Hello,

We are a young company that sets up travelling ice-age exhibitions in parks and museums. We need a life-size animatronic saber-toothed cat, furred, standing on a patch of ice. The first two must be in front of visitors when we open in spring. After that we expect to need 20 a year.

It should stand 800 to 1,050 mm at the shoulder. It may be at most 2.4 m long and, with its head raised, 1.3 m high. It has to pass a 900 mm doorway in one piece. Four people carry it, so 100 kg is the limit; loose supports can travel separately.

The nose should sweep at least 350 mm sideways and 250 mm up and down, going from one side to the other within 4 seconds. The mouth should open by 70 mm at the chin and the tail tip should swing 300 mm. We want a blink within half a second and visible breathing, about ten breaths a minute. Shows last one minute with two minutes' rest, ten hours a day. Most sites have a canopy, but rain blows in.

Visitors do reach over the barrier. The back must bear 500 N downwards. The tail tip, muzzle and sabres must each survive a 100 N hand. A hand caught in the mouth must feel no more than 50 N. If we press the stop button, the head must not drop.

It plugs into our existing cabinet: 24 V DC, 25 A, through a ten-pin socket (10 A a pin) and an eight-pin M12 signal socket. The cabinet has five outputs that switch on and off but cannot reverse, five 24 V inputs and one pulse output. The figure may draw 200 W while running. Some sites bolt it down with our floor brackets, which take M12 bolts. Our crew must reach fuses and wiring without cutting the skin.

Regards,
Exhibition manager

## Design

**What the cabinet and the visitors decide**

Two lines of the brief settle most of the machinery. The cabinet's outputs cannot reverse, and the head must stay up when power goes. A linear actuator needs reversing. Hobby servos in the neck would go limp. So each large movement gets a worm gearmotor that always turns one way, with a crank, a push rod and a lever. The crank fixes the travel and the worm holds the pose. Neck yaw, neck pitch, jaw, tail and breathing use the five outputs, and a home or park switch on each uses the five inputs. The pulse output is left for one small servo that blinks both eyes.

The hand loads size the neck. 100 N sideways at the front of the palate, 575 mm ahead of the yaw axis, is 57.5 N·m. A 60 W wiper-type gearmotor gives 9 N·m rated and 25 N·m peak, so mounting the neck straight on its shaft fails. A 30 mm crank on an 85 mm lever brings the load down to 57.5 × 30/85 = 20 N·m and gives 20.7° each way.

**A frame that stands like a cat**

The legs must carry the back without showing any steel. One central column would be simpler, but it would stand in plain view under the belly. I run a 30 x 30 x 2.5 box-section post inside each leg, from a bolted foot plate to a cross tube at shoulder or hip. Two longerons join the cross tubes. Above them, a 30 x 30 x 1.5 spine runs between two bulkheads.

With 500 N at mid-span the spine sees 500 × 812/4 = 102 N·m, or 66 MPa, even without help from the hoops. The right hind foot stands 340 mm behind its hip joint. If that leg took the whole 500 N, its top would see 170 N·m, or 73 MPa. S235 yields at 235 MPa, which leaves room for the figure's own weight.

The base is 40 x 40 x 1.5 tube on a plywood deck, and it rests on four loose concrete blocks that keep the deck off wet ground. Four M12 rivet nuts under the rails take the floor brackets. Welding pulls the legs about, so the foot plates have 14 mm holes for M10 bolts under heavy washers, which gives 2 mm each way.

**Head and jaw**

The neck turns on a 20 mm shaft in two sealed flange units, 133 mm apart. The pitch shaft lies across the yoke in two pillow blocks. I estimate the head at 8.7 kg. With its centre near the jaw hinge, 265 mm ahead of the pitch shaft, that is 23 N·m. Crank 25 and lever 92 turn this into about 6 N·m at the motor. It would lift that unaided, but a tension spring (about 70 N on a 92 mm arm, 6.4 N·m) brings it to 4.5 N·m, half the rating.

The skull is a 3 mm upright plate, which is weak sideways. The flat palate plate therefore runs back to the head flange on both sides of it. Under the muzzle load its 31 mm wide root sees 32.5 N·m in its own plane, or 68 MPa.

A jaw driven both ways would bite with the motor's force. Here the lever can only push the jaw open, through a stop in a slot, and a spring closes it. The slot gives 22° of freedom against a 21.6° stroke, so the motor never closes on a hand. I estimate the spring's moment at 3.3 N·m with the jaw held fully open. At the rearmost lower teeth, 123 mm from the hinge, that is 27 N.

**A tail people will pull**

100 N at the rod's end, 440 mm from the spindle, is 44 N·m. A rigid tail would pass a sideways pull to the gearbox as 44 × 30/85 = 15.5 N·m, against its 7 N·m peak. So the lever drives the spindle through a slip clutch, which I estimate at 7 N·m. Beyond the normal swing, the tail stub meets a forked stop.

A close-wound spring coupling of 8 mm wire joins stub and rod outside the rump, so the tail gives under a hand and comes back. Its first coil sees 36 N·m: 1.4 × 16M/πd³ = 500 MPa, against 585 MPa that I allow. The 10 mm stub would bend permanently in mild steel (about 435 MPa), so stub and rod are quenched and tempered 42CrMo4. The 12 mm spindle, in S355, sees 259 MPa of 345. But the foam's tip lies 507 mm out. A hand there brings the coil to 595 MPa, which is too much, and the spindle to 299 before its nut's preload. The coupling needs thicker wire, and the spindle 42CrMo4.

**Skin that moves**

A hard shell would suit the rain, but it cannot breathe. I use flexible foam under stretch-backed faux fur. One motor with two shaft ends swings a hinged panel against each flank. The top slat moves about 18 mm, behind some 55 mm of foam.

The head's foam stops 115 mm short of the shoulders. A loose fur sleeve spans the gap and stores its slack in the crease of the neck.

**Making twenty a year, and two soon**

Plates are laser-cut, tubes sawn, hoops bent from 6 mm rod and shafts turned. Apart from simple bending formers, none of this needs special tooling, so the first two armatures can start at once and still be corrected. Carving every foam body by hand would make each coat a new fit. One carved master instead gives glass-fibre moulds for 21 foam castings and the bucks for 22 fur panels. The moulds ask for halves that part on a plane and for hollows that open along the pull. Sabres, eyelids, eye cups and nose are sintered nylon; the small teeth and claws are printed resin.

Motors, bearing units, rod ends, the tail's spring coupling and the connectors are bought.

**Wiring, assembly and service**

An 11 mm power lead and a 7 mm signal lead run up a 19.6 mm bore conduit inside the right foreleg to a board above the belly. Five stalled motors draw 21.5 A, which returns through three pins at 7.2 A each. The head's cables hang in a loose loop past both axes, and the head unplugs at its flange.

The base and armature are welded and primed, then bolted together. Next come bearings, drives and wiring. The bare mechanism runs for 24 hours before any foam hides it. Foam, face and fur follow, with the neck sleeve near the end.

The middle of the belly is a hatch on hook-and-loop tape, which gives access to fuses, board and breathing drive. The neck drives need a basted seam unpicked. The jaw and tail drives need the skin cut and glued again, which the brief rules out. Before the foam moulds and fur patterns are released, head and rump must each get a flap on hook-and-loop tape, through which the crew reaches every wire there.

**Check against the brief**

- Shoulder 800 to 1,050 mm: met, about 940 above the soles of the paws.
- Length 2.4 m, height 1.3 m: met, about 2.10 and 1.15 with the head raised.
- Doorway 900 mm: met, about 790 across the forepaws with the leads coiled up.
- Mass 100 kg: met by estimate, about 74 without the blocks.
- Nose 350 and 250 mm: met, 433 and 290. Side to side takes 3 s.
- Mouth 70 mm: met, about 90. Tail 300 mm: met, about 360.
- Blink 0.5 s: met, 0.33 at the servo's full speed; the programmed show takes 0.6 and must be quickened. Ten breaths a minute: met; how well they show through the foam is to be tested.
- 500 N on the back: met, 73 MPa in the worst leg, and about 120 in a longeron if it took that leg's moment alone, before own weight; about 205 of 235 with half the figure's weight on that leg too.
- 100 N on the muzzle: the yaw gearbox sees 20 N·m of its 25, or 22 at the nose's tip, and the pitch gearbox 19 under a downward hand; the plates that hold the neck are to be tested with a pull.
- 100 N on a sabre: with the hand at its tip the root sees 9 MPa; the grip of its insert is to be tested.
- 100 N on the tail: met by calculation at the rod's end, missed at the foam's tip until spring and spindle are changed; a pull test must confirm it.
- Hand in the mouth, 50 N: 27 N by estimate, 39 at the gum's rear end, 84 mm from the hinge; to be measured.
- Head stays up without power: the worm should hold it; to be tested on the first unit.
- 24 V, 200 W: met, about 173 W with everything moving.
- Cabinet outputs and inputs, M12 thread: met. The buyer must still name the ten-pin socket's make (drawn as WY24) and say whether the brackets fit the 82 mm under the deck.
- Fuses and wiring without cutting: met for the fuses, the board and the neck; missed for the wires inside the head and at the tail drive.
- Ten hours a day, about 2,000 turns of each neck crank: to be tested.
- Blown rain: to be tested. The neck's bearing units are sealed and the belly drains, but fur is no waterproof cover; the board, the servo and the small gear motors still need one.
- First two by spring, then 20 a year: not shown; the foam moulds are the long item, and their lead time and output need a dated plan.

Three more weak spots remain. The neck has no clutch, so a pull above about 115 N at the nose's tip exceeds the gearbox's peak; a slip clutch for yaw has to be worked out. The sleeve is stretched at the end of the neck's travel, and its pattern needs some 15 mm more length. A level shove of roughly 220 N at the back could tip an unbolted figure. Before visitors can reach it, it must be bolted down by the floor brackets or, where a floor cannot take bolts, held by loose ballast on them. How heavy it must be, and whether the brackets have room and strength for it under the deck's edge, has still to be worked out. The model still lacks this ballast, the flaps at head and rump, and the other changes named above.

design.py (build123d, millimetres) builds the pieces and their assembly, and ends with product, the parts list, where each made piece names the folder of its shop programs. Its other words: bodies: what moves as one, the first standing still; joins: how the copies of a body hold; joints: a tree, each at 0 in the pose drawn; stops: copies that meet at the end of a range; loops: pins that close a linkage; springs: their two ends; cables: drawn only; order: each copy with the way it comes from, and how far; show: about six seconds of the product at work; slings: cloth or cord fast to two bodies; carries: the load of its use; yearly: how many are made in a year; spec: the ratings, loads, sizes and flows of such a product; drives: what moves each axis. Part 1 of 4:

FILE: design.py
import math
from bisect import bisect
from functools import cache, partial, reduce
from itertools import accumulate

from build123d import *

# ---- Sculpted form. The sculpted pieces share the figure's origin: on the floor, under the middle of the deck. ----
BLOCK = (95, 200, 82)
DECK_BOARD = 6
BASE_TUBE = 40
PAD = 12
BASE_Z = BLOCK[2] + DECK_BOARD
SOLE = BASE_Z + BASE_TUBE + PAD  # the paws stand on the foot pads
HEM = 520  # the trunk's coat ends here; legs and belly have panels of their own
COLLAR = -535  # the shoulders end here, round the neck
NECK_Z = 855
NAPE = -650  # the head's foam ends here, and stays 30 clear of the shoulders at full yaw and pitch; only the sleeve spans the rest
NAPE_TUCK, NAPE_WALL = 50, 6  # the foam's end is thinned to a soft lip, under which the sleeve's slack folds
CREASE_X, CREASE_WIDTH, CREASE_EDGES = -550, 6, (16, 8)  # the fold of the hide between neck and shoulders
CREASE_DEPTH = 38  # the fold holds the slack that the sleeve needs on the outside of a turn
FACE_END, CUFF = -860, 300  # ahead of the one and below the other the pile is short, and is flocked on
ARMPIT, LEG_SEAM = {"fore": 468, "hind": 488}, {"fore": 242, "hind": 208}  # a leg's inner panel ends under the belly; its seams lie so far from the middle
PILE = 3  # faux fur, pressed flat
TAIL_ROOT = (632, 0, 660)

# Trunk and head, rows along x: x, lowest z, highest z, half width, z of the widest line
TRUNK = [(-600, 690, 1070, 170, 870), (-535, 618, 1078, 197, 850), (-490, 528, 1077, 200, 818), (-440, 466, 1078, 205, 785), (-370, 422, 1074, 212, 745), (-250, 404, 1044, 218, 705),
         (-70, 412, 998, 226, 670), (120, 436, 956, 206, 670), (250, 458, 940, 180, 685), (370, 474, 929, 166, 690), (450, 480, 920, 164, 685), (700, 480, 905, 164, 660)]
FULL = 2.2  # how well the sections are filled: 2 is an ellipse
RUMP = (390, 242)  # the trunk rounds off from this x, over this length
HEAD = [(-1100, 818, 900, 47, 852), (-1040, 812, 929, 50, 852), (-1003, 808, 950, 55, 850), (-962, 805, 982, 64, 853), (-925, 792, 1016, 79, 868), (-880, 742, 1046, 101, 875), (-820, 703, 1072, 127, 878),
        (-750, 682, 1088, 147, 878), (-690, 673, 1088, 157, 875), (-630, 666, 1080, 162, 868), (-580, 663, 1065, 163, 860), (-535, 663, 1049, 163, 855), (-490, 668, 1042, 162, 855), (-420, 695, 1015, 150, 855)]
MUZZLE = (-1018, -43)
NOSE_Z = 880
# Masses laid on each side of the head: centre, half sizes, blend
HEAD_MASSES = [((-994, 36, 838), (65, 37, 31), 26),  # whisker pad
               ((-892, 50, 972), (46, 32, 24), 50),  # brow
               ((-820, 84, 884), (84, 36, 38), 70),  # cheekbone
               ((-828, 44, 772), (98, 42, 74), 70)]  # ruff
EYE_HOLLOW = ((-918, 99, 934), (46, 27, 25), 56)

# Legs, rows along z: z, front x, rear x, inward shift, outer half width, inner half width
FORELEG = [(140, -590, -462, 0, 68, 68), (175, -590, -452, 0, 72, 72), (220, -582, -443, 0, 67, 67), (255, -577, -412, 0, 64, 64), (295, -573, -358, 0, 66, 66), (340, -550, -296, 0, 75, 73),
           (400, -505, -250, 0, 86, 80), (460, -474, -218, 0, 90, 92), (520, -458, -192, 0, 85, 122), (590, -466, -184, 8, 81, 145), (670, -478, -192, 24, 80, 150), (780, -482, -200, 44, 76, 130), (900, -480, -220, 54, 76, 110)]
LEFT_HIND = [(140, 540, 666, 0, 60, 60), (175, 538, 676, 0, 62, 62), (230, 538, 678, 0, 54, 54), (285, 538, 682, 0, 49, 49), (335, 526, 692, 0, 49, 49), (385, 462, 702, 0, 52, 52),
             (425, 388, 686, 0, 56, 58), (470, 304, 634, 0, 62, 76), (520, 240, 592, 0, 70, 108), (600, 208, 582, 2, 80, 130), (690, 204, 582, 12, 82, 130), (800, 220, 570, 22, 78, 110)]
RIGHT_HIND = [(140, 748, 874, 0, 60, 60), (175, 746, 884, 0, 62, 62), (230, 744, 884, 0, 54, 54), (285, 738, 880, 0, 49, 49), (335, 712, 878, 0, 49, 49), (385, 610, 880, 0, 52, 52),
              (425, 505, 870, 0, 56, 58), (470, 392, 820, 0, 62, 76), (520, 304, 712, 0, 70, 108), (600, 244, 628, 2, 79, 130), (690, 214, 592, 12, 82, 130), (800, 220, 570, 22, 78, 110)]
SPLAY = 10  # each leg lies in a plane that leans inward by this angle
# Each leg: rows, side, the foot's (x, |y|), where its top rounds off (z, height)
LEGS = {"left fore": (FORELEG, -1, (-528, 290), (780, 230)), "right fore": (FORELEG, 1, (-528, 290), (780, 230)),
        "left hind": (LEFT_HIND, -1, (596, 256), (690, 190)), "right hind": (RIGHT_HIND, 1, (806, 256), (690, 190))}
# Paws, from the foot's middle: forward, outward, up, half sizes. The first mass is the paw, the others are toes.
PAWS = {"fore": [(40, 0, 36, (98, 82, 74)), (97, -25, 46, (62, 27, 54)), (97, 26, 46, (62, 27, 54)), (66, -68, 42, (60, 27, 50)), (66, 68, 42, (60, 27, 50)), (2, -72, 54, (32, 20, 40))],
        "hind": [(76, 0, 32, (100, 70, 64)), (143, -22, 40, (56, 24, 47)), (143, 23, 40, (56, 24, 47)), (114, -58, 37, (54, 24, 43)), (114, 58, 37, (54, 24, 43))]}
TOE_OUT = {"fore": 9, "hind": 3}

WRIST_PAD, WRIST_PAD_AT = (13, 19, 24), (-425, 24, 254)  # half sizes; x, outward, z

# Chin, rows along x: x, lowest z, half width; its top is flat at the lip
CHIN = [(-1040, 748, 7), (-1037, 733, 18), (-1028, 714, 30), (-1006, 698, 38), (-960, 689, 40), (-900, 691, 40), (-850, 693, 40), (-782, 693, 40)]
LIP_Z = 758
TAIL_DROOP = 33
# Tail, rows along its own axis from the root: as for the trunk
TAIL = [(-70, -56, 68, 48, 4), (0, -68, 72, 52, 0), (70, -78, 66, 58, -6), (150, -78, 55, 60, -11), (240, -72, 56, 60, -8), (320, -62, 58, 57, -2), (400, -54, 58, 54, 0), (500, -54, 54, 54, 0)]
TAIL_END = (372, 90)
# Sabre, rows along z from its root: z, front x, rear x, half thickness, outward lean
SABRE = [(0, -18, 18, 11, 0), (-25, -15, 21, 11, 1.5), (-65, -2, 35, 10.5, 6), (-105, 24, 55, 8.5, 10), (-131, 52, 71, 5.5, 12), (-146, 76, 84, 2.5, 13), (-151, 87, 90, 1, 13)]
SABRE_X, SABRE_Y, PALATE_Z = -972, 49, 822
# Claw and nose, rows along z: z, front x, rear x, half width
CLAW = [(20, 3, 9, 2), (15, -2, 11, 4.5), (4, -7, 10, 6.5), (-8, -9, 4, 5.5), (-17, -9, -2, 3), (-23, -7, -5, 0.8)]
NOSE = [(-26, -26, -12, 3), (-18, -32, -4, 11), (-6, -35, 10, 23), (6, -35, 20, 35), (18, -31, 24, 35), (29, -20, 24, 26), (35, -4, 18, 12)]
NOSE_AT = (-1033, 0, 882)
NOSTRIL, NOSTRIL_AT = (11, 10, 6.5), (-29, 17, 1)
EAR = (23, 50, 57)  # half sizes
EAR_HOLLOW, EAR_HOLLOW_AT = (22, 28, 44), (-17, 0, -8)
EAR_AT, EAR_TURN, EAR_LEAN = (-680, 139, 1003), 48, 16
EYE_X, EYE_Y, EYE_Z, EYE_D, PUPIL, GAZE = -891, 59, 933, 38, 10, 48
WHISKER, WHISKER_TIP, WHISKER_HOLE = (1.5, 125, 14, 12), 0.6, 1.6  # diameter, length, sag, root
WHISKERS = [(-1022, 852, 8, 12), (-1010, 848, 24, 4), (-1024, 840, 4, -6), (-1008, 836, 22, -14), (-996, 844, 38, -4)]  # x, z, swept back, raised

DECK_CORNERS = [(-700, -352), (782, -352), (912, 352), (-680, 352)]
ICE_RIM = 106
# Heaps of snow on the deck: x, y, half length, half width, height
HEAPS = [(190, 60, 170, 150, 82), (-90, 20, 190, 140, 38), (-570, -30, 62, 85, 58), (-120, 255, 130, 70, 36), (330, -70, 70, 110, 26), (40, -190, 150, 60, 16), (-350, -90, 90, 80, 14), (520, 130, 90, 90, 12)]
BLOCKS = [(-640, -340), (640, -305), (-640, 250), (790, 250)]

# ---- Stock ----
THIN, MEDIUM, PLATE, THICK = 3, 4, 5, 8  # steel plate
BASE_BOX, POST_BOX, TRUSS_BOX, CROSS_BOX, NECK_BOX = (BASE_TUBE, BASE_TUBE, 1.5), (30, 30, 2.5), (30, 30, 1.5), (50, 30, 2), (25, 25, 2)  # box sections
ROD = 6  # hoops, ribs and slats
CLEAR = {3: 3.4, 4: 4.5, 5: 5.5, 6: 6.6, 8: 9, 10: 11}  # clearance holes, ISO 273
LASER_PLAY, SLIP = 0.3, 0.2  # round a spigot or pin: in a cut or printed hole, in a drilled or moulded one
BREAK = 0.5  # lead-in chamfers

# ---- Base ----
RAIL_Y, RAIL_FRONT, RAIL_ENDS, TIES_X = 256, -655, (700, 850), (40, 680)
FOOT_X = {"left fore": -540, "right fore": -540, "left hind": 575, "right hind": 785}
OUTRIGGER_Y = 320  # the front member reaches out under the forepaws
FOOT, FOOT_T, FOOT_R, FOOT_BOLTS, FOOT_SCALLOP = 100, 6, 15, 70, 18  # 100 x 100, four M10 on a 70 square
FOOT_HOLE, FOOT_WASHER = 14, (10.5, 25, 4)  # the legs are tacked on their own base; the holes leave 2 each way for what welding pulls
CABLE_WAY, CONDUIT, CONDUIT_BEND, CONDUIT_PROUD = 25, (19.6, 22), 40, 8  # up through the right foreleg
ANCHOR, ANCHOR_ROOM, ANCHORS_X = 16, 26, (-400, 440)  # M12 rivet nuts under the rails take the site's floor brackets
DECK_SCREW, DECK_PILOT, DECK_SCREWS_X = 4.2, 3.3, (-470, -110, 200, 520)
POWER_LEAD, SIGNAL_LEAD = 11, 7  # both hang slack under the deck, and end in plugs for the cabinet
LEAD_CLIPS_Y, LEAD_PLUGS_X, LEAD_PLUG_Y = (110, 60), (-420, -465), 420

# ---- Legs and trunk frame ----
HOCKS = {"left hind": (630, 375), "right hind": (815, 380)}
TRUSS_Z, TRUSS_Y = 560, 80
SHOULDER_X, SHOULDER_Y, HIP_X, HIP_Y = -360, 245, 430, 206  # cross tubes and their half lengths
SPINE_Z = (980, 830)  # at chest and rump
CHEST = (1020, 167)  # bulkhead: top, half width
RUMP_PLATE = (868, 148)
CHEST_WINDOW = (102, 826, 138)  # half widths below and above this height; the pitch crank swings through it at full yaw
CHEST_HOLES, RUMP_HOLES = [(76, 668, 128, 150), (58, 968, 64, 32)], [(96, 680, 68, 150), (0, 684, 74, 148), (46, 800, 60, 30)]  # lightening holes: y, z, width, height
HOOPS = [(-300, 165), (-210, 165), (-120, 160), (120, 160), (220, 145), (320, 148)]  # x, half width
HOOP_FOOT, HOOP_CROWN = 30, 20  # lower bend radius; half of the straight on top
HOOP_BED = 2.5  # the foam's wall lies this far outside a rod's middle, so the rod beds into it
TRAY, TRAY_X = (150, 190), 135  # the board hangs under it, out of the drips
BOARD, BOARD_T, BOARD_HOLES, BOARD_SPACER = (136, 104), 1.6, (128, 96), 6
CHANNELS = {"yaw": -40, "pitch": -24, "jaw": -8, "breathing": 8, "tail": 24, "eyelids": 40}  # one row of the board for each drive
INLET_X, MOTOR_PLUG_X, SIGNAL_PLUG_X, POWER_INLET_Y, SIGNAL_INLET_Y, PLUG_HEIGHT = -58, 22, 50, -16, 22, 10

# ---- Drives. Crank and lever give the whole swing: neck yaw 41, pitch 31, jaw 21, tail 41 and flanks 10 degrees. ----
JAW_SHUT, FLANK_IN, LID_RANGE = 8, 4.5, 50  # jaw and flanks stand so far from mid-swing
YAW_BARS, PITCH_BARS, JAW_BARS, TAIL_BARS, FLANK_BARS = (30, 85, 220), (25, 92, 190), (15, 80, 105), (30, 85, 105), (15, 170, 80)  # crank, lever, push rod
PITCH_LEAN, JAW_LEAN, TAIL_LEAN = 22, -30, 45  # the levers at mid-swing
PIN_GAP, NECK_SPACER, SMALL_SPACER = 5, (8.2, 11), (6.2, 9)  # between a rod end and its crank or lever: length; bore, outside
CRANKS = {8: (20, 8), 12: (28, 12)}  # width and thickness, by the motor's shaft
NECK_LEVER, SMALL_LEVER = 24, 22  # widths
SENSOR_AT, SENSOR_GAP = 30, 1  # home switch: from the motor's shaft, and from the passing crank

# ---- Neck ----
YAW_X, PITCH_X = -455, COLLAR
NECK_SHAFT, NECK_SHAFT_LENGTH, SHAFT_PLAY = 20, 170, 0.02
HUB_D, HUB_H, SPIGOT_D, SPIGOT_H = 34, 13.7, 28, 10.5
UPPER_SHELF_Z, SHELF_HOLE, SHELF_POST_X = 930, 36, -166
SHELF_TAIL = [(90, -43), (310, 55), (310, 105), (255, 120), (185, 120), (95, 43)]  # it carries the yaw motor
SHELF_WINDOW = (140, 30, 50)
PILLOW_Y, CHEEK_Y = 42, 63
BUFFER_D, BUFFER_H, BUFFER_STUD, BUFFER_Y = 15, 15, (4, 10), 112  # met 2 to 3 degrees past the yaw's range
# Yoke, about the kingpin: under the pillow blocks, the wings that meet the buffers, and the tail that carries the pitch motor
YOKE_NOSE = [(-145, 61), (-36, 61), (-24, 122), (2.5, 122), (2.5, 100), (13, 96), (13, 70), (40, 36)]
YOKE_TAIL = [(92, -50), (168, -50), (168, 74), (116, 74), (84, 36)]
YOKE_HOLES = [(-80, 0, 90, 26), (128, 8, 50, 60)]  # x, y, length, width
MOTOR_PLATE = 70  # width of the pitch motor's plate
FORK_X, FLANGE_X, FLANGE, FLANGE_BOLTS = -630, -700, 80, 60  # head flange 80 x 80, four M8 on a 60 square
SPRING_LUG, SPRING_AT = 30, (-320, 880)
SPRING_WIRE, SPRING_D, SPRING_COILS, SPRING_FREE = 2.5, 22, 41, 144  # it carries about a third of the head; its loops pass over the posts' rims
POST_D, POST_H, POST_GROOVE = 16, 17, (13, 12, 4)  # spring post, a spool on an M8 screw; its groove: diameter, place, width
NECK_HOOP = (94, 985, 18)  # half width, top, lower bend radius: it keeps the sleeve's fold off the pitch lever and the spring
CHEST_CLIP, HEAD_SOCKET, SOCKET_LUG = (-6, 630), (24, 795), 26  # the neck's cable loop runs from this clip's screw to this socket: y, z
MOTOR_LEAD, SPINE_CLIP = 6, 150  # the pitch motor's lead hangs from a clip so far along the spine, out of the yaw crank's reach

# ---- Pivot of the jaw and of each flank: a pin in two flanged bushes ----
BUSH_BORE, BUSH_D, BUSH_L, BUSH_FLANGE, BUSH_T = 10, 16, 10, 22, 3
BARREL_D, BARREL_L, END_PLAY = 24, 58, 0.5
PIN_PLAY, PIN_HEAD, PIN_THREAD, PIN_LAND, BOSS_R = 0.04, (15, 4), (8, 16), 2.5, 11
PIN_SOCKET = (5, 3.5, 5)  # a hexagon key holds the pin against its lock nut: across flats, depth, drilled depth
BARREL_FOOT, BARREL_SCREWS = (112, 26), 96  # a flank's barrel is finished on its foot, and screwed onto the longeron's upper wall
BARREL_ACCESS = 10  # screw and key pass the lower wall

# ---- Head ----
JAW_AT = (-800, 800)
SKULL = [(0, -93), (0, 153), (-66, 145), (-159, 133), (-181, 100), (-210, 92), (-210, 45), (-332, 38), (-332, 22), (-300, 6), (-300, -30), (-172, -30), (-140, -30), (-112, -72), (-65, -85)]  # from the flange's middle
SKULL_HOLES = [(-42, 118, 34), (-104, 114, 26), (-42, -10, 54), (-104, 6, 48), (-178, 10, 44), (-236, -2, 30)]
RIBS = [(-715, 770, 1000, 112), (-770, 778, 992, 100), (-860, 834, 980, 70)]  # x, lowest z, highest z, half width
RIB_LEG = 12
PALATE = [(-58, 26), (-14, 57), (14, 57), (60, 38), (96, 38)]  # half outline, from between the sabres
PALATE_PRONG = 14  # the palate runs back to the flange on both sides of the skull plate, and stiffens it
SABRE_DOWEL, SABRE_DOWEL_X = (4, 12), 11  # it keeps a sabre from turning on its screw
SABRE_INSERT, LID_INSERT = (6, 8, 12.7), (3, 4, 3)  # heat-set inserts: thread, hole, length
JAW_PLATE = (-208, -30)  # from the pivot
JAW_CHEEK = [(-74, -42), (-30, -42), (BOSS_R, -4), (0, BOSS_R), (-74, -32)]
# The lever pushes the jaw open by a stop in a slot. Only a spring shuts it, with 1.5 to 3.3 N m: a hand in the mouth gets under 30 N.
JAW_RELIEF, JAW_STOP, STOP_RIM = 22, (32, 215), 5  # how far the jaw can stay behind; the stop's radius and angle
JAW_HOOKS, HOOK_HOLE, HOOK_LUG = [(-29, 41), (-66, -22)], 4, 11  # on the lever and on the cheek
JAW_SPRING_WIRE, JAW_SPRING_D, JAW_SPRING_COILS, JAW_SPRING_FREE = 2, 16, 16, 61
GUM = [(-75, 0), (-67, 27), (-43, 52), (0, 65), (34, 58), (66, 48), (92, 45)]  # half outline of the upper lip, from between the sabres
GUM_T, THROAT = 16, (40, 92, 45, 57, 4)  # the lining hangs down round the throat: from x, to x, half width, depth, wall
LOWER_GUM, LOWER_GUM_X = (150, 74, 11), -159
TOOTH_PLATE = (144, 68, 2)  # each row of teeth stands on a plate inside its gum
UPPER_TEETH = ((-28, 36), [(7.5, 8, 10), (22.5, 8, 10), (37, 8, 12)], (28, [46, 62], 10, 9))  # arc: x, radius; on it: angle, diameter, height; cheek teeth: y, x, diameter, height
LOWER_TEETH = ((-41, 26), [(7.5, 6, 8), (22.5, 6, 8), (37.5, 6, 9), (62, 10, 19)], (28, [0, 18, 36], 8, 7))
TONGUE, TONGUE_X, TONGUE_BED = (60, 22, 13), -156, 4
LID_GAP, LID_T, LID_ARC, CUP_ARC = 0.7, 3, (32, 155), (160, 330)  # from straight ahead, over the top
LID_SHAFT, LID_SHAFT_Y, LID_HUB, LID_LEVER, LID_LEVER_T, LID_ROD = 4, 38, 12, 26, 4, 56
CUP_SCREWS = [(-11, -26), (11, -26)]

# ---- Tail and flanks ----
TAIL_INSET, TAIL_PLATE_Z, TAIL_PLATE_END, TAIL_PLATE_Y = 45, -19, 18, 52  # the pivot lies inside the rump, on a plate between two gussets
GUSSET_Y, GUSSET_DEPTH = 46, 112  # they run on past the bearing housing
TAIL_BEARING = (12, 32, 10, 18.4)  # 6201: bore, outside, width, inner ring
HOUSING_D, HOUSING_FLANGE, HOUSING_BOLTS, HOUSING_LIP, BEARING_GAP, BEARING_PRESS = 40, (60, 4), 50, (26, 3), 14, 0.02
CAP_HOLE, CAP_PLAY = 28, 0.2  # the cap keeps the bearings in without clamping them
SPINDLE_HEAD, SPINDLE_COLLAR, SPINDLE_SPIGOT, SPINDLE_THREAD = (26, 11), 17, 16, (10, 16)
TAIL_ROD, TAIL_ROD_SPAN, TAIL_HOLE = 10, (-62, 440), 70
# A close-wound spring joins the tail's rod to the stub in the spindle. It stays shut under the tail's weight, bends under a hand, and springs back.
TAIL_SPRING_X, TAIL_SPRING_ROOM = 64, 60  # from the spindle, clear of the rump; its hollow in the tail's foam
# The lever drives the spindle through a slip clutch: two disc springs press it on a friction washer. A push from the side slips it and spares the gearbox,
# until the stub's front end meets the forked stop; the crank's next turn sets the tail back to the middle against that stop.
FRICTION_T, CLUTCH_D, DISC_FITTED = 2, 34, 1.6  # friction washer; the lever's hub and the cap; height of each disc spring under the cap
TAIL_STOP_X, TAIL_STOP, TAIL_STOP_GAP = -50, (80, 26), (54, 16)  # from the spindle; width and height of the fork and of its gap
COAT_END, HAUNCH_TOP = 627, 612  # the coat is open under the root of the tail; the right thigh reaches past it, in a panel of its own
FUR_START = 10  # the tail's sleeve begins this far behind the rump
SLATS_Z, SLAT_LENGTH, SLAT_Y = (630, 665, 700), 200, 159.5
RIB_WIDTH, RIB_END = 18, 10  # flank ribs and levers
BREATH_PLATE = (50, 660)  # width, from this height up

# ---- Hollows in the foam ----
GAP = 4  # round steel that stands still, and round the tail's root, where the foam gives a little as it swings
TAIL_LEVER_ROOM = [(-TAIL_BARS[1] - 20, TAIL_BARS[1] + 13), (-20, TAIL_BARS[1] + 13), (GAP, TAIL_HOLE / 2)]  # half outline round the lever's whole swing, from the spindle
COLLAR_DEPTH = 73  # the opening in the shoulders, through which the neck's drives are reached
HATCH = (-150, 220, 100)  # the middle of the belly pulls off: from x, to x, half width of the way in
HATCH_TAPE, HATCH_TAPE_Y = (320, 25, 3), 120  # hook-and-loop tape, mated
VENT = 6  # a slot at each end of the hatch lets water out and air in; the air leaves by the mouth
DRAIN, DRAINS_X = 8, (-260, -60, 300)  # they seep through the fur's knitted backing
ROOM_FLOOR, BELLY_WALL, BELLY_END = 540, 32, 500
ICE_WALL, ICE_POCKETS = 12, (3, 2)  # in each bay of the base frame
CHEST_ROOM, RUMP_ROOM = [(-470, 640, 1046, 168, 140)], [(510, 580, 830, 120, 90), (560, 610, 780, 70, 50)]  # x, lowest z, highest z, half width, radius
NECK_ROOM, BROW_ROOM = [(-620, 702, 1040, 138, 125)], [(-915, 890, 975, 46, 30)]
JAW_SLOT = (-872, -764, 45, 53, 850)  # throat from x, to x, half widths at the chin and at the pivot, top

# ---- Bought parts, to their catalogue sizes ----
UCF_SIDE, UCF_BOLTS, UCF_T, UCF_HUB, UCF_MIDDLE, UCF_HEIGHT = 86, 64, 12, (60, 25.5), 15, 33.3  # UCF204
UCP_H, UCP_FOOT, UCP_BOLTS, UCP_SLOT, UCP_TOP, UCP_BODY = 33.3, (127, 38, 14), 95, (18, 13), 65, 26  # UCP204
INSERT_D, INSERT_W, INSERT_RING, INSERT_LENGTH, INSERT_SHORT, GRUB_INSET = 47, 17, 28.2, 31, 12.7, 4.8  # UC204
ROD_ENDS = {8: (12, 9, 22, 15.88, 36, 16, 12.5, 14, 5), 6: (9, 6.75, 18, 12.7, 30, 12, 10, 11, 5), 3: (6, 4.5, 12, 7.94, 21, 10, 6.5, 7, 3)}  # ball width, eye width, eye, ball, reach, thread, shank, hexagon, its length
WIPER_SHAFT, WIPER_BOLTS, WIPER_BOSS, WIPER_GEAR, WIPER_CAN = (12, 30), 51, (22, 10), (76, 10, 42, 50), (60, 45, 145, 36, 32)  # three M6 on a 51 circle
WORM_SHAFT, WORM_BOX, WORM_END, WORM_CAN, WORM_BOSS, WORM_HOLES = (8, 15), (58, 40, 33), 18, (31.5, 52), 13, [(x, y) for x in (-35, 13) for y in (-15, 15)]  # 58 x 40 gearbox
SHAFT_FLAT, FLAT_LENGTH = 1, 12  # on the 8 mm shafts
KEY, KEY_LENGTH, KEY_SEAT, KEY_WAY = 4, 16, 2.5, 1.8  # DIN 6885 B on the 12 mm shafts: depths in shaft and hub
SENSOR_D, SENSOR_LENGTH = 8, 22  # M8 x 1
SERVO_CASE, SERVO_AXIS, SERVO_UP, SERVO_EARS, SERVO_HOLES, SERVO_ARM = (40.4, 20, 36.7), 10.1, 10, (54.5, 2.5), (49.5, 10), (16.6, 3)  # standard size
SOCKET_D, SOCKET, SOCKET_NUT = 16, (19, 11.5, 7.5, 13.2, 7.6, 1, 4.5, 8), (18, 2)  # GX16: flange, front, back, bore, pin circle, pin, solder cup, poles
HEAD_PLUG, POWER_PLUG, SIGNAL_PLUG = (18.5, 8, 15, 35), (36, 22, 28, 84), (15, 12, 13, 46)  # GX16, WY24, M12: ring, its length, body, length
PLUG_PINS = {POWER_PLUG: (24, 15, 1.5, 10), SIGNAL_PLUG: (9, 5.5, 0.8, 8)}  # bore, pin circle, pin, poles
TAIL_SPRING = (40, 130, 8, 16)  # outside, length, wire, hub
DISC_SPRING = (31.5, 16.3, 1.25)  # DIN 2093 B 31.5, 2.15 high when free: outside, bore, thickness
LOOM, CLIP_BAND, CLIP_BEND, CLIP_REACH, CLIP_END, CLIP_SHUT = 8, (12, 0.8), 1.5, 8.5, 6, 1.8  # P-clips: the screw lies so far from the cable's skin
CLIP_LINER, LINER_WIDTH, LINER_RUN, LINER_ARC = 1.5, 14.4, 4.7, 281
RIVET_NUT = (23, 2, 23, 10, 13.6)  # M12: head, its height, shank, thread, neck
WASHERS = {3: (3.2, 7, 0.5), 8: (8.4, 16, 1.6), 10: (10.5, 20, 2)}  # ISO 7089
CAP_HEADS = {3: (5.5, 2.5), 5: (8.5, 4), 6: (10, 5), 8: (13, 6)}  # ISO 4762: head, key
HEXAGONS = {3: (5.5, 2.4, 4, 1.5), 6: (10, 5.2, 7, 3), 8: (13, 6.8, 9.2, 4), 10: (16, 8.4, 11.4, 5)}  # across flats; heights of a nut, a lock nut, a thin nut


def between(rows, u):
    """The row at u, on a smooth curve through the given rows."""
    u = min(max(u, rows[0][0]), rows[-1][0])
    k = min(bisect(rows, (u, math.inf)) - 1, len(rows) - 2)
    a, b, c, d = rows[max(k - 1, 0)], rows[k], rows[k + 1], rows[min(k + 2, len(rows) - 1)]
    h = c[0] - b[0]
    t = (u - b[0]) / h
    rise, leave, arrive = t * t * (3 - 2 * t), t * (1 - t) ** 2 * h / (c[0] - a[0]), t * t * (t - 1) * h / (d[0] - b[0])
    return [q + rise * (r - q) + leave * (r - p) + arrive * (s - q) for p, q, r, s in zip(a[1:], b[1:], c[1:], d[1:])]


def stations(rows, count):
    """Rows at even steps along their outline, as a loft wants them."""
    run = [0, *accumulate(math.hypot(b[0] - a[0], max(abs(q - p) for p, q in zip(a[1:], b[1:]))) for a, b in zip(rows, rows[1:]))]
    return [between([(s, *row) for s, row in zip(run, rows)], run[-1] * k / (count - 1)) for k in range(count)]


def outside(offsets, sizes, full=2.0):
    """How far a point lies outside an oval of these half sizes; full: 2 an ellipse, 3 well filled."""
    share = sum(abs(o / s) ** full for o, s in zip(offsets, sizes)) ** (1 / full)
    return (share - 1) * (math.hypot(*offsets) / share if share > 1e-6 else min(sizes))


def blend(a, b, width):
    """Two masses flow together over this width."""
    return min(a, b) - width / 6 * (max(width - abs(a - b), 0) / width) ** 3


def barrel(rows, end, x, y, z):
    low, high, half, mid = between(rows, x)
    return outside((max((x - end[0]) / end[1], 0) * end[1], y, z - mid), (abs(end[1]), half, high - mid if z > mid else mid - low), FULL)


def leg_y(leg, z):
    """Distance of a leg's middle plane from the figure's, at height z."""
    return LEGS[leg][2][1] - (z - SOLE) * math.tan(math.radians(SPLAY))


def haunch(leg, x, y, z):
    """Shoulder or thigh: the leg's rows above the hem."""
    rows, side, _, (crown, height) = LEGS[leg]
    front, rear, shift, out, inner = between(rows, z)
    across = side * y - leg_y(leg, z) + shift
    return outside((x - (front + rear) / 2, across, max(z - crown, 0)), ((rear - front) / 2, out if across > 0 else inner, height))


def belly_form(x, y, z):
    return barrel(TRUNK, RUMP, x, y, z)


def trunk_form(x, y, z):
    """The barrel with shoulders and thighs. It runs straight down below the hem, and rounds off ahead of the collar."""
    drop = max(HEM - z, 0)
    z += drop - 15 * math.tanh(drop / 15)
    far, width = belly_form(x, y, z), 64 + 46 * math.sin(min(max(z - HEM, 0) / 240, 1) * math.pi / 2) ** 2
    near = [haunch(leg, x, y, z) for leg in LEGS if ("fore" in leg) == (x < 10)]
    return blend(far, blend(*near, 80), width) + max(COLLAR + 60 - x, 0) ** 3 / 16000


def head_form(x, y, z):
    far = barrel(HEAD, MUZZLE, x, y, z)
    for (cx, cy, cz), sizes, width in HEAD_MASSES:
        far = blend(far, blend(*(outside((x - cx, y - side * cy, z - cz), sizes) for side in (1, -1)), width / 2), width)
    (cx, cy, cz), sizes, width = EYE_HOLLOW
    return -blend(-far, outside((x - cx, abs(y) - cy, z - cz), sizes), width)


def profile(form, core, turn, marks):
    """Points along a form's outline in a plane turned about its core line. marks: (number, x) of the first, the last and some between."""
    place = lambda x, r: (x, r * math.sin(turn), between(core, x)[0] + r * math.cos(turn))
    start, step, pole, halves = [marks[1][1], 20], 4, 8, []
    for change in (20, 1, 0.05):
        while form(*place(start[0], start[1] + change)) < 0:
            start[1] += change
    for way, end in ((-1, marks[0][1]), (1, marks[-1][1])):
        (x, r), line = start, []
        while r > pole and way * (end - x) > 0:
            line.append((x, r))
            here = form(*place(x, r))
            gx, gr = form(*place(x + 1e-3, r)) - here, form(*place(x, r + 1e-3)) - here
            size = math.hypot(gx, gr)
            x, r = x + way * step * gr / size, r - way * step * gx / size
            off = form(*place(x, r)) * 1e-3 / size ** 2
            x, r = x - off * gx, r - off * gr
        a, b = line.pop()
        share = (pole - b) / (r - b) if r <= pole else (end - a) / (x - a)
        halves.append([*line, (a + share * (x - a), b + share * (r - b))])
    line = halves[0][:0:-1] + halves[1]
    run = [0, *accumulate(math.dist(a, b) for a, b in zip(line, line[1:]))]
    passed = [next(s + x - p[0] for s, p in zip(run, line) if p[0] >= x) for _, x in marks[1:-1]]
    spacing, rows = [(k, s) for (k, _), s in zip(marks, [0, *passed, run[-1]])], [(s, *p) for s, p in zip(run, line)]
    return [place(*between(rows, between(spacing, k)[0])) for k in range(marks[-1][0] + 1)]


def sunk(form, point, depth):
    """The point that lies depth under the form's skin; one on the middle plane stays on it."""
    here = form(*point)
    way = Vector(*(form(*(v + 1e-3 * (i == k) for i, v in enumerate(point))) - here for k in range(3))).normalized()
    if abs(point[1]) < 1e-6:
        way = Vector(way.X, 0, way.Z) / (1 - way.Y ** 2)
    return tuple(Vector(point) - way * depth)


def sculpt(form, core, turns, marks, depth=0, frame=Vector):
    """A solid lofted through a form's outlines between two turns about its core line, less depth all over. frame places its points."""
    lines = [profile(form, core, math.radians(turn), marks) for turn in turns]
    rings = [[sunk(form, p, depth) if depth else p for p in ring] for ring in zip(*lines)]
    hubs = []
    for ring in (rings[0], rings[-1]):
        flat = sum(p[0] for p in ring) / len(ring)
        ring[:] = [(flat, y, z) for _, y, z in ring]
        hubs.append(Vector(flat, 0, between(core, flat)[0]))
    for k in (0, -1):
        cut = Plane(hubs[0], z_dir=(hubs[1] - hubs[0]).cross(Vector(0, math.sin(math.radians(turns[k])), math.cos(math.radians(turns[k])))))
        for ring in rings:
            ring[k] = tuple(Vector(ring[k]).project_to_plane(cut))
    rings, hubs = [[frame(*p) for p in ring] for ring in rings], [frame(*hub) for hub in hubs]
    skin = Shell.make_loft([Wire([Edge.make_spline(ring, parameters=list(range(len(ring))))]) for ring in rings]).face()
    caps = []
    for edge in skin.edges():
        ends = [edge @ 1, edge @ 0]
        near = [hubs[min((p - q).length for q in rings[0]) > 0.01] for p in ends]
        corners = [ends[0], *near[:1 + (near[0] != near[1])], ends[1]]
        caps.append(Face(Wire([edge, *(Edge.make_line(p, q) for p, q in zip(corners, corners[1:]))])))
    return Solid(Shell([skin, *caps])).fix()


def spread(first, last, count):
    return [first + (last - first) * k / (count - 1) for k in range(count)]


@cache
def trunk_body(side, depth=0):
    """One side of the trunk, uncut at collar and hem."""
    turns = [side * between([(0, 0), (12, 27), (24, 60), (40, 90)], k)[0] for k in range(41)]
    return sculpt(trunk_form, [(-900, HEM - 45), (900, HEM - 45)], turns, [(0, -900), (30, -330), (48, 0), (74, 430), (112, 900)], depth)


@cache
def belly_body(depth=0):
    return sculpt(belly_form, [(COLLAR, TAIL_ROOT[2] + 40), (TAIL_ROOT[0], TAIL_ROOT[2] + 40)], spread(100, 260, 25), [(0, COLLAR), (16, -250), (50, 600)], depth)


HEAD_TURNS = [between([(0, 0), (8, 28), (26, 68), (38, 112), (58, 180)], k)[0] for k in range(59)]


@cache
def face_body():
    """The right half of the face, uncut behind."""
    return sculpt(head_form, [(-1100, NOSE_Z), (NAPE, NOSE_Z)], HEAD_TURNS, [(0, -1100), (34, -900), (44, -820)])


@cache
def hood_body(depth=0, turns=None):
    """The head behind the face, uncut at both ends: its right half, or what lies between two turns."""
    return sculpt(head_form, [(-1100, NOSE_Z), (NAPE, NOSE_Z)], spread(*turns, 21) if turns else HEAD_TURNS, [(0, FACE_END - 20), (14, -770), (26, NAPE + 30)], depth)


def reach(form, x, turn, depth=0):
    """How far from the neck's axis a form's skin lies, less depth."""
    r = 150
    for _ in range(12):
        r -= (form(x, r * math.sin(turn), NECK_Z + r * math.cos(turn)) + depth) / 2
    return r


def sleeve_line(turn, depth, past):
    """The sleeve's outline in a plane through the neck's axis, less depth: along the neck, down into the crease, and up to the collar."""
    nape, neck, collar = reach(head_form, NAPE, turn), reach(head_form, CREASE_X, turn), reach(trunk_form, COLLAR, turn)
    front, rear, root, slope = CREASE_X - CREASE_WIDTH / 2 - depth, CREASE_X + CREASE_WIDTH / 2 + depth, neck - CREASE_DEPTH + CREASE_WIDTH / 2, 0.5
    along = lambda x: (x, nape + (neck - nape) * (x - NAPE) / (CREASE_X - NAPE) - depth * math.hypot(1, (neck - nape) / (CREASE_X - NAPE)))
    rising = lambda x: (x, collar + slope * (x - COLLAR) - depth * math.hypot(1, slope))
    with BuildLine() as line:
        FilletPolyline(along(NAPE - past), along(front), (front, root), radius=CREASE_EDGES[0] - depth)
        ThreePointArc((front, root), (CREASE_X, root - CREASE_WIDTH / 2 - depth), (rear, root))
        FilletPolyline((rear, root), rising(rear), rising(COLLAR + past), radius=CREASE_EDGES[1] - depth)
    return line.edges(), along(NAPE - past), rising(COLLAR + past)


@cache
def sleeve_body(depth=0):
    """The right half of the neck between nape and collar, uncut at both."""
    sections = []
    for turn in spread(0, 180, 25):
        edges, first, last = sleeve_line(math.radians(turn), depth, 6 + depth)
        core = Polyline(last, (last[0], 40 - depth), (first[0], 40 - depth), first)
        sections.append(Pos(0, 0, NECK_Z) * Rot(90 - turn, 0, 0) * Wire([*edges, *core.edges()]))
    return Solid.make_loft(sections)


def tail_form(x, y, z):
    return barrel(TAIL, TAIL_END, x, y, z)


@cache
def tail_body(depth=0):
    """The right half of the tail, about its root, uncut there."""
    return sculpt(tail_form, [(-70, 0), (500, 0)], spread(0, 180, 17), [(0, -60), (11, 200), (32, 500)], depth).rotate(Axis.Y, TAIL_DROOP)


def oval(place, front, rear, inner, outer=None, count=16):
    """A closed section, front to rear long; place(along, across) gives its points."""
    turns = [2 * math.pi * k / count for k in range(count)]
    points = [place((front + rear) / 2 + (rear - front) / 2 * math.sin(a), -math.cos(a) * (inner if math.cos(a) > 0 else outer or inner)) for a in turns]
    return Face(Wire([Edge.make_spline(points, periodic=True, parameters=list(range(count + 1)))]))


def upright(rows, count):
    """Sections for a loft through rows along z."""
    return [oval(lambda x, y: (x, y + sum(lean), z), front, rear, half) for z, front, rear, half, *lean in stations(rows, count)]


def egg(sizes):
    """An ellipsoid with these half sizes, its seam at the back."""
    return Solid.make_sphere(1).transform_geometry(Matrix([[sizes[0], 0, 0, 0], [0, sizes[1], 0, 0], [0, 0, sizes[2], 0]]))


@cache
def paw_masses(leg):
    """Each mass of a paw that is turned out: x, offset outward from the leg's plane, z, half sizes."""
    kind, (x, y) = leg.split()[1], LEGS[leg][2]
    cos, sin = math.cos(math.radians(TOE_OUT[kind])), math.sin(math.radians(TOE_OUT[kind]))
    return [(x - ahead * cos + out * sin, ahead * sin + out * cos, SOLE + up, sizes) for ahead, out, up, sizes in PAWS[kind]]


def claw_places(leg):
    """Claws sit on the toes' tips; the fifth on a forepaw is the dewclaw, which looks inward."""
    side, turn = LEGS[leg][1], TOE_OUT[leg.split()[1]]
    return [Pos(x, side * (leg_y(leg, z) + y), z) * Rot(0, 0, -side * (turn if k < 4 else -60)) * Pos(1 - sizes[k == 4] - 6 * (k == 4), 0, 0) for k, (x, y, z, sizes) in enumerate(paw_masses(leg)[1:])]


def leg_form(leg, z, y, x):
    """A leg below the hem; y counts outward from its plane."""
    front, rear, _, out, inner = between(LEGS[leg][0], z)
    far = outside((x - (front + rear) / 2, y), ((rear - front) / 2, out if y > 0 else inner))
    if z > 320:
        return far
    skew = math.tan(math.radians(TOE_OUT[leg.split()[1]]))
    paw, *toes = [outside((x - cx, y - cy + (x - cx) * skew, z - cz), sizes) for cx, cy, cz, sizes in paw_masses(leg)]
    return blend(blend(far, paw, 46), reduce(lambda a, b: blend(a, b, 12), toes), 26)


@cache
def leg_body(leg, half):
    """The outer (1) or inner (-1) half of a leg, from sole to hem."""
    rows, side, _, _ = LEGS[leg]
    core = [(z, (front + rear) / 2) for z, front, rear, *_ in rows]
    turns = [half * between([(0, 180), (10, 162), (22, 134), (30, 95), (40, 0)], k)[0] for k in range(41)]
    return sculpt(partial(leg_form, leg), core, turns, [(0, SOLE), (26, 300), (40, HEM)], frame=lambda z, y, x: Vector(x, side * (leg_y(leg, z) + y), z))


@cache
def stocking_body(leg, depth=0):
    """The whole leg from cuff to hem, uncut at both, less depth all over."""
    rows, side, _, _ = LEGS[leg]
    form, sections = lambda x, y, z: leg_form(leg, z, side * y - leg_y(leg, z), x), []
    for z in spread(CUFF - 10 - depth, HEM + 10 + depth, 18):
        (front, rear, _, out, inner), points = between(rows, z), []
        for turn in (polar(1, 10 * k) for k in range(36)):
            spot = Vector((front + rear + (rear - front) * turn.X) / 2, side * (leg_y(leg, z) + turn.Y * (out if turn.Y > 0 else inner)), z)
            down = Vector(sunk(form, tuple(spot), 1)) - spot
            points.append(spot + Vector(down.X, down.Y) * depth / (1 - down.Z ** 2))
        sections.append(Wire([Edge.make_spline(points, periodic=True, parameters=list(range(len(points) + 1)))]))
    return Solid.make_loft(sections)


def arc_of(low, high, half, mid, turns):
    """Points (y, z) round a trunk or head row's section; turn 0 is its top."""
    full = lambda v: math.copysign(abs(v) ** (2 / FULL), v)
    return [(half * full(round(math.sin(a), 9)), mid + (high - mid if math.cos(a) > 0 else mid - low) * full(round(math.cos(a), 9))) for a in map(math.radians, turns)]


def ice_height(x, y, edge):
    """The snow: a bank along the edge, heaps in the middle, trodden flat under the paws."""
    heaped = sum(height * math.exp(-((x - cx) / long) ** 2 - ((y - cy) / wide) ** 2) for cx, cy, long, wide, height in HEAPS)
    heaped += 4 + 4 * math.sin(x / 47 + y / 61) * math.sin(y / 43 - x / 110)
    trodden = sum(math.exp(-(math.hypot((x - fx + 55) / 1.5, y - side * fy) / 150) ** 6) for _, side, (fx, fy), _ in LEGS.values())
    heaped *= 1 - trodden
    bank = 1 - math.exp(-(edge / (26 - 14 * trodden)) ** 1.3)
    return ICE_RIM + (SOLE - 1 - ICE_RIM + heaped) * bank


@cache
def ice_body():
    (a, b, c, d), sections = [Vector(p) for p in DECK_CORNERS], []
    ease = lambda count: [t - 0.11 * math.sin(2 * math.pi * t) for t in spread(0, 1, count)]
    for u in ease(56):
        near, far = a + (b - a) * u, d + (c - d) * u
        spots = [(near + (far - near) * v, max(min(min(u, 1 - u) * (b - a).length, min(v, 1 - v) * (far - near).length), 0)) for v in ease(27)]
        top = [(p.X, p.Y, ice_height(p.X, p.Y, edge)) for p, edge in spots]
        rim = [top[-1], (far.X, far.Y, BASE_Z), (near.X, near.Y, BASE_Z), top[0]]
        sections.append(Wire([Edge.make_spline(top, parameters=list(range(len(top)))), *(Edge.make_line(p, q) for p, q in zip(rim, rim[1:]))]))
    return Solid.make_loft(sections)


def whisker_places(side):
    """Each whisker leaves the skin of the whisker pad."""
    skin = lambda x, z: next(y / 2 for y in range(200) if head_form(x, y / 2, z) > 0)
    return [Pos(x, side * skin(x, z), z) * Rot(0, 0, side * (90 - back)) * Rot(0, -raised, 0) for x, z, back, raised in WHISKERS]


def ear_place(side):
    return Pos(EAR_AT[0], side * EAR_AT[1], EAR_AT[2]) * Rot(-side * EAR_LEAN, 0, 0) * Rot(0, 0, -side * EAR_TURN)


def tan(degrees):
    return math.tan(math.radians(degrees))


def polar(radius, degrees):
    return Vector(radius, 0).rotate(Axis.Z, degrees)


def heading(way):
    return math.degrees(math.atan2(way.Y, way.X))


def both(points):
    """A half outline and its mirror image about the x axis."""
    return [*points, *((x, -y) for x, y in reversed(points) if y)]


def square(side):
    return [(x * side / 2, y * side / 2) for x in (-1, 1) for y in (-1, 1)]


def seen(place, other):
    """Where another place lies in the plane of a plate that stands at place."""
    there = place.inverse() * other
    return Pos(there.position.X, there.position.Y) * Rot(0, 0, heading(Plane(there).x_dir))


def side_on(x, y, z):
    """A plate in side view; its thickness runs from y toward the viewer."""
    return Pos(x, y, z) * Rot(90, 0, 0)


def end_on(x, y, z):
    """A plate in end view; its thickness runs from x toward the tail."""
    return Plane((x, y, z), (0, 1, 0), (1, 0, 0)).location


FLIP = Rot(180, 0, 0)
EYE_FIRST = Plane((0, 0, 0), (0, 1, 0), (-1, 0, 0)).location  # lays a rod end's shank along x
UP = (Align.CENTER, Align.CENTER, Align.MIN)
DOWN = (Align.CENTER, Align.CENTER, Align.MAX)
SIDES = (-1, 1)


class Tube:
    """A length of box section from a to b. Its width lies along across; an end is cut square, or along a plane with the given normal."""

    def __init__(self, section, a, b, across=(0, 1, 0), ends=(None, None)):
        way = Vector(b) - Vector(a)
        frame = Plane(a, way.normalized(), way.cross(Vector(across)))
        self.section, self.length, self.place = section, way.length, frame.location
        normals = [Vector(normal or way) for normal in ends]
        self.cuts = [[round(math.degrees(math.atan(-n.dot(side) / n.dot(frame.x_dir))), 2) + 0 for side in (frame.y_dir, frame.z_dir)] for n in normals]


class Linkage:
    """A crank that rocks a lever through a push rod, drawn with the lever swung so far from its middle.
    The place's plane runs through the rod ends: its origin lies on the lever's axis, y along the lever at mid-swing, z away from the motor.
    hand: the side of y on which the motor stands; elbow: which way the crank points; side: 1 if the lever lies beyond the rod, -1 if on the motor's side;
    clock: 180 if the pin sits in the crank's other arm."""

    def __init__(self, place, bars, size, shaft, turn, side, hand=1, elbow=1, swing=0, clock=0):
        crank, lever, self.rod = bars
        centre, pin = Vector(hand * self.rod, math.sqrt(lever ** 2 - crank ** 2)), polar(lever, 90 + swing)
        reach = pin - centre
        throw = heading(reach) + elbow * math.degrees(math.acos((crank ** 2 + reach.length ** 2 - self.rod ** 2) / (2 * crank * reach.length)))
        self.place, self.size, self.side, self.ball = place, size, side, ROD_ENDS[size][0] / 2
        sweep = math.ceil(100 * math.degrees(math.asin(crank / lever))) / 100
        self.limits = (round(-sweep - swing, 2), round(sweep - swing, 2))
        hub = place * Pos(centre) * Pos(0, 0, -self.ball - PIN_GAP - shaft[1])
        self.motor, self.shaft = hub * Rot(0, 0, turn), hub * Rot(0, 0, throw - 90 + clock)
        self.crank = self.shaft * Pos(0, 0, shaft[1] - CRANKS[shaft[0]][1])
        self.join(centre + polar(crank, throw), pin)

    def join(self, first, last):
        """The rod ends, at the crank and at the lever, look at each other."""
        self.ends = [self.place * Pos(a) * Rot(0, 0, heading(b - a)) for a, b in ((first, last), (last, first))]
        reach, thread = ROD_ENDS[self.size][4:6]
        self.jam_nuts = [end * Pos(reach, 0, 0) * Rot(0, 90, 0) for end in self.ends]
        self.stud, self.stud_length = self.ends[0] * Pos(reach - thread + 3, 0, 0) * Rot(0, -90, 0), self.rod - 2 * (reach - thread + 3)

    def spacers(self):
        return [end * Pos(0, 0, side * (self.ball + PIN_GAP / 2) - PIN_GAP / 2) for end, side in zip(self.ends, (-1, self.side))]

    def pins(self):
        """Screws that pass a ball and end in the thread of the crank, or of the lever."""
        return [end * Rot(90 + side * 90, 0, 0) * Pos(0, 0, self.ball) for end, side in zip(self.ends, (-1, self.side))]

    def bolt(self, grip):
        """Screw and lock nut through the ball and a thin lever."""
        return self.ends[1] * Pos(0, 0, self.ball + grip * (self.side > 0)), self.ends[1] * FLIP * Pos(0, 0, self.ball + grip * (self.side < 0))


class Parallelogram(Linkage):
    """The servo's arm and the eyelid's lever are equally long, and swing alike."""

    def __init__(self, place, lever, rod, swing):
        self.place, self.rod, self.size, self.side, self.ball = place, rod, 3, 1, ROD_ENDS[3][0] / 2
        hub = place * Pos(rod, 0, -self.ball - SERVO_ARM[0])
        self.motor, self.shaft = hub * Rot(0, 0, 180), hub * Rot(0, 0, swing)
        self.join(Vector(rod, 0) + polar(lever, 90 + swing), polar(lever, 90 + swing))


def leg_point(leg, x, z):
    return Vector(x, LEGS[leg][1] * leg_y(leg, z), z)


def leg_normal(leg):
    return Vector(0, LEGS[leg][1], tan(SPLAY)).normalized()


def leg_line(leg):
    """The leg's post runs from the foot plate, by the hock, to a cross tube."""
    top = (SHOULDER_X, TRUSS_Z - CROSS_BOX[1] / 2) if "fore" in leg else (HIP_X + CROSS_BOX[1] / 2, TRUSS_Z)
    return [leg_point(leg, *spot) for spot in ((FOOT_X[leg], SOLE + FOOT_T), HOCKS.get(leg), top) if spot]

def leg_tubes(leg):
    line = leg_line(leg)
    mitres = [(b - a).normalized() + (c - b).normalized() for a, b, c in zip(line, line[1:], line[2:])]
    normals = [(0, 0, 1), *(tuple(m) for m in mitres), (0, 0, 1) if "fore" in leg else (1, 0, 0)]
    return [Tube(POST_BOX, line[k], line[k + 1], leg_normal(leg), normals[k:k + 2]) for k in range(len(line) - 1)]


# Base
BASE_MID, FRONT_X = BASE_Z + BASE_TUBE / 2, FOOT_X["left fore"]
FRONT_MEMBER = Tube(BASE_BOX, (FRONT_X, -OUTRIGGER_Y, BASE_MID), (FRONT_X, OUTRIGGER_Y, BASE_MID), (-1, 0, 0))
RAILS = [Tube(BASE_BOX, (FRONT_X + BASE_TUBE / 2, side * RAIL_Y, BASE_MID), (end, side * RAIL_Y, BASE_MID)) for side, end in zip(SIDES, RAIL_ENDS)]
RAIL_NOSES = [Tube(BASE_BOX, (RAIL_FRONT, side * RAIL_Y, BASE_MID), (FRONT_X - BASE_TUBE / 2, side * RAIL_Y, BASE_MID)) for side in SIDES]
TIES = [Tube(BASE_BOX, (x, BASE_TUBE / 2 - RAIL_Y, BASE_MID), (x, RAIL_Y - BASE_TUBE / 2, BASE_MID), (-1, 0, 0)) for x in TIES_X]
FEET = [Pos(leg_point(leg, FOOT_X[leg], SOLE)) for leg in LEGS]
DECK_SCREWS = [(x, side * RAIL_Y) for x in DECK_SCREWS_X for side in SIDES]
LEAD_SCREWS = [(FRONT_X, y) for y in LEAD_CLIPS_Y]
LEAD_PLUGS = [Pos(x, LEAD_PLUG_Y, plug[0] / 2) * Rot(-90, 0, 0) for x, plug in zip(LEAD_PLUGS_X, (POWER_PLUG, SIGNAL_PLUG))]
ANCHORS = [(x, side * RAIL_Y) for x in ANCHORS_X for side in SIDES]

# Trunk frame
POSTS = {leg: leg_tubes(leg) for leg in LEGS}
TRUSS_TOP, CHEST_X, RUMP_X = TRUSS_Z + TRUSS_BOX[1] / 2, SHOULDER_X - CROSS_BOX[0] / 2 - PLATE, HIP_X - PLATE / 2
CHEST_FOOT, RUMP_FOOT = TRUSS_Z - CROSS_BOX[1] / 2, TRUSS_Z + CROSS_BOX[0] / 2
SHOULDER_TUBE = Tube(CROSS_BOX, (SHOULDER_X, -SHOULDER_Y, TRUSS_Z), (SHOULDER_X, SHOULDER_Y, TRUSS_Z), (-1, 0, 0))
HIP_TUBE = Tube(CROSS_BOX, (HIP_X, -HIP_Y, TRUSS_Z), (HIP_X, HIP_Y, TRUSS_Z), (0, 0, 1))
LONGERONS = [Tube(TRUSS_BOX, (SHOULDER_X + CROSS_BOX[0] / 2, side * TRUSS_Y, TRUSS_Z), (HIP_X - CROSS_BOX[1] / 2, side * TRUSS_Y, TRUSS_Z)) for side in SIDES]
SPINE = Tube(TRUSS_BOX, (CHEST_X + PLATE, 0, SPINE_Z[0]), (RUMP_X, 0, SPINE_Z[1]), ends=((1, 0, 0), (1, 0, 0)))
CABLE_EXIT = (SHOULDER_X, leg_line("right fore")[-1].Y, TRUSS_TOP)
BOARD_PLACE = Pos(TRAY_X, 0, TRUSS_TOP - BOARD_SPACER) * FLIP
BOARD_SPOTS = [(x * BOARD_HOLES[0] / 2, y * BOARD_HOLES[1] / 2) for x in SIDES for y in SIDES]


def spine_z(x, above):
    """Height at x of a line that runs so far above the spine's middle."""
    run = RUMP_X - CHEST_X - PLATE
    return SPINE_Z[0] + (SPINE_Z[1] - SPINE_Z[0]) * (x - CHEST_X - PLATE) / run + above * SPINE.length / run


def hoop_top(x):
    return spine_z(x, TRUSS_BOX[1] / 2 + ROD / 2)


# Neck
YOKE = Pos(YAW_X, 0, NECK_Z - UCP_H - THICK)
YOKE_Z = YOKE.position.Z
LOWER_SHELF = Pos(YAW_X, 0, YOKE_Z - HUB_H - UCF_HEIGHT - PLATE)
UPPER_SHELF = Pos(YAW_X, 0, UPPER_SHELF_Z)
KINGPIN = Pos(YAW_X, 0, (LOWER_SHELF.position.Z + PLATE + UPPER_SHELF_Z) / 2)
SHELF_POST = Tube(TRUSS_BOX, (SHELF_POST_X, TRUSS_Y, TRUSS_TOP), (SHELF_POST_X, TRUSS_Y, LOWER_SHELF.position.Z))
FLANGE_UNITS = [LOWER_SHELF * Pos(0, 0, PLATE), UPPER_SHELF * FLIP]
PILLOW_BLOCKS = [Pos(PITCH_X, side * PILLOW_Y, YOKE_Z + THICK) * Rot(0, 0, 90 + side * 90) for side in SIDES]
PILLOW_BOLTS = [(PITCH_X - YAW_X + end * UCP_BOLTS / 2, side * PILLOW_Y) for side in SIDES for end in SIDES]
INSERTS = [*(unit * Pos(0, 0, UCF_MIDDLE) * Rot(0, 0, 90) for unit in FLANGE_UNITS), *(block * side_on(0, 0, UCP_H) for block in PILLOW_BLOCKS)]
GRUBS = [Rot(0, 0, turn) * Pos(NECK_SHAFT / 2, 0, INSERT_LENGTH - INSERT_SHORT - GRUB_INSET) * Rot(0, 90, 0) for turn in (30, 150)]
CHEEKS = [side_on(PITCH_X, side * (CHEEK_Y + THICK / 2) + THICK / 2, NECK_Z) for side in SIDES]
HUBS = [YOKE * Rot(0, 0, 180), *(Pos(PITCH_X, side * (CHEEK_Y + THICK), NECK_Z) * Rot(side * 90, 0, 0) * Rot(0, 0, 180) for side in SIDES)]
FORK_TUBE = Tube(NECK_BOX, (FORK_X, -CHEEK_Y, NECK_Z), (FORK_X, CHEEK_Y, NECK_Z), (-1, 0, 0))
NECK_BEAM = Tube(NECK_BOX, (FLANGE_X + THICK, 0, NECK_Z), (FORK_X - NECK_BOX[0] / 2, 0, NECK_Z))
BIG_BALL, SMALL_BALL = (ROD_ENDS[size][0] / 2 + PIN_GAP for size in (8, 6))
YAW = Linkage(YOKE * Pos(0, 0, -BIG_BALL), YAW_BARS, 8, WIPER_SHAFT, 180, 1)
PITCH = Linkage(CHEEKS[0] * Pos(0, 0, THICK + BIG_BALL) * Rot(0, 0, -PITCH_LEAN), PITCH_BARS, 8, WIPER_SHAFT, 10, -1, elbow=-1, clock=180)
PITCH_PLATE = side_on(*PITCH.motor.position)
SPRING_POSTS = [side_on(x, CHEEK_Y + THICK, z) * FLIP for x, _, z in (PITCH.ends[1].position, (SPRING_AT[0], 0, SPRING_AT[1]))]
HOOKS = [(post * Pos(0, 0, POST_GROOVE[1])).position for post in SPRING_POSTS]
SPRING_WAY = (HOOKS[1] - HOOKS[0]).normalized()
SPRING_ENDS = [hook + SPRING_WAY * side * (POST_GROOVE[0] + SPRING_WIRE) / 2 for hook, side in zip(HOOKS, SIDES)]
SPRING_FITTED = (SPRING_ENDS[1] - SPRING_ENDS[0]).length
NECK_HOOP_Z = YOKE_Z + THICK / 2
SOCKET_PLACE = end_on(FLANGE_X - PLATE, *HEAD_SOCKET)
# P-clips, at their screws: for the neck's loom, the power lead, the signal lead and the pitch motor's lead
CLIP_SCREWS = {LOOM: end_on(CHEST_X + PLATE, *CHEST_CLIP) * Rot(0, 0, 180), **{d: Pos(*spot, BLOCK[2]) * FLIP * Rot(0, 0, turn) for d, spot, turn in zip((POWER_LEAD, SIGNAL_LEAD), LEAD_SCREWS, (0, 180))},
               MOTOR_LEAD: SPINE.place * Pos(SPINE_CLIP, 0, -TRUSS_BOX[1] / 2) * FLIP * Rot(0, 0, 90)}
CLIPS = {d: place * Pos(-CLIP_REACH - d / 2, 0, 0) for d, place in CLIP_SCREWS.items()}
CLIP_AXIS = {d: d / 2 + CLIP_LINER + CLIP_BAND[1] for d in CLIPS}

# Head
PIVOT_SPAN = BARREL_L + 2 * (BUSH_T + END_PLAY)  # between the two plates that a pivot pin passes
SKULL_PLATE = side_on(FLANGE_X - PLATE, THIN / 2, NECK_Z)
RIB_PLACES = [[Pos(x, 0, (low + high) / 2) * Rot(0, 0, 90 - side * 90) * end_on(0, THIN / 2, 0) for side in SIDES] for x, low, high, _ in RIBS]
MOUTH = Pos(SABRE_X, 0, PALATE_Z)
JAW_PIVOT = side_on(JAW_AT[0], 0, JAW_AT[1])
JAW_TOP = Pos(JAW_AT[0], 0, LIP_Z)
JAW = Linkage(JAW_PIVOT * Pos(0, 0, PIVOT_SPAN / 2 - SMALL_BALL) * Rot(0, 0, -JAW_LEAN), JAW_BARS, 6, WORM_SHAFT, 180 + JAW_LEAN, 1, swing=-JAW_SHUT)
JAW_LEVER_Z = PIVOT_SPAN / 2 + THIN + END_PLAY  # outside the left cheek
JAW_LEVER_GAP = JAW_LEVER_Z - PIVOT_SPAN / 2 + PIN_GAP
JAW_STOP_PLACE = JAW_PIVOT * Pos(polar(*JAW_STOP)) * Pos(0, 0, PIVOT_SPAN / 2)
JAW_SPRING_WAY = (Vector(JAW_HOOKS[1]) - Vector(JAW_HOOKS[0])).normalized()
JAW_HOOKS_Z = (JAW_LEVER_Z + MEDIUM / 2, (PIVOT_SPAN + THIN) / 2)
JAW_SPRING_ENDS = [(JAW_PIVOT * Pos(Vector(*hook, z) - JAW_SPRING_WAY * side * (HOOK_HOLE - JAW_SPRING_WIRE) / 2)).position for hook, z, side in zip(JAW_HOOKS, JAW_HOOKS_Z, SIDES)]
JAW_SPRING_FITTED = (JAW_SPRING_ENDS[1] - JAW_SPRING_ENDS[0]).length
SABRES = [MOUTH * Pos(0, side * SABRE_Y, 0) for side in SIDES]
LID = Parallelogram(side_on(EYE_X, -THIN / 2 - SERVO_ARM[0] - ROD_ENDS[3][0] / 2, EYE_Z), LID_LEVER, LID_ROD, -LID_RANGE / 2)
LID_HUB_Y = THIN / 2 + SERVO_ARM[0] + ROD_ENDS[3][0]
SERVO_SPOTS = [(SERVO_AXIS - SERVO_CASE[0] / 2 + x * SERVO_HOLES[0] / 2, y * SERVO_HOLES[1] / 2) for x in SIDES for y in SIDES]
EYES = [Pos(EYE_X, side * EYE_Y, EYE_Z) for side in SIDES]
LID_SCREWS = [side_on(EYE_X, side * (LID_HUB_Y + LID_LEVER_T + LID_SHAFT), EYE_Z) * Rot(0, -90, 0) * Pos(0, 0, LID_SHAFT / 2) for side in SIDES]

# Tail: x runs along the tail, z along its spindle
TAIL_PIVOT = Pos(TAIL_ROOT) * Rot(0, TAIL_DROOP, 0) * Pos(-TAIL_INSET, 0, 0)
TAIL_SHELF = TAIL_PIVOT * Pos(0, 0, TAIL_PLATE_Z - MEDIUM)
TAIL_FRONT = (RUMP_X + PLATE - TAIL_SHELF.position.X) / math.cos(math.radians(TAIL_DROOP))
GUSSET_TOP = (TAIL_SHELF * Pos(TAIL_FRONT, 0, 0)).position
HOUSING = TAIL_PIVOT * Pos(0, 0, TAIL_PLATE_Z + HOUSING_FLANGE[1])
HOUSING_DEPTH = 2 * TAIL_BEARING[2] + BEARING_GAP + CAP_PLAY
BEARINGS = [HOUSING * Pos(0, 0, -depth) for depth in (HOUSING_DEPTH, TAIL_BEARING[2] + CAP_PLAY)]
HOUSING_SCREWS = [polar(HOUSING_BOLTS / 2, 45 + 90 * k) for k in range(4)]
TAIL_SPRING_PLACE = TAIL_PIVOT * Pos(TAIL_SPRING_X, 0, 0) * Rot(0, 90, 0)
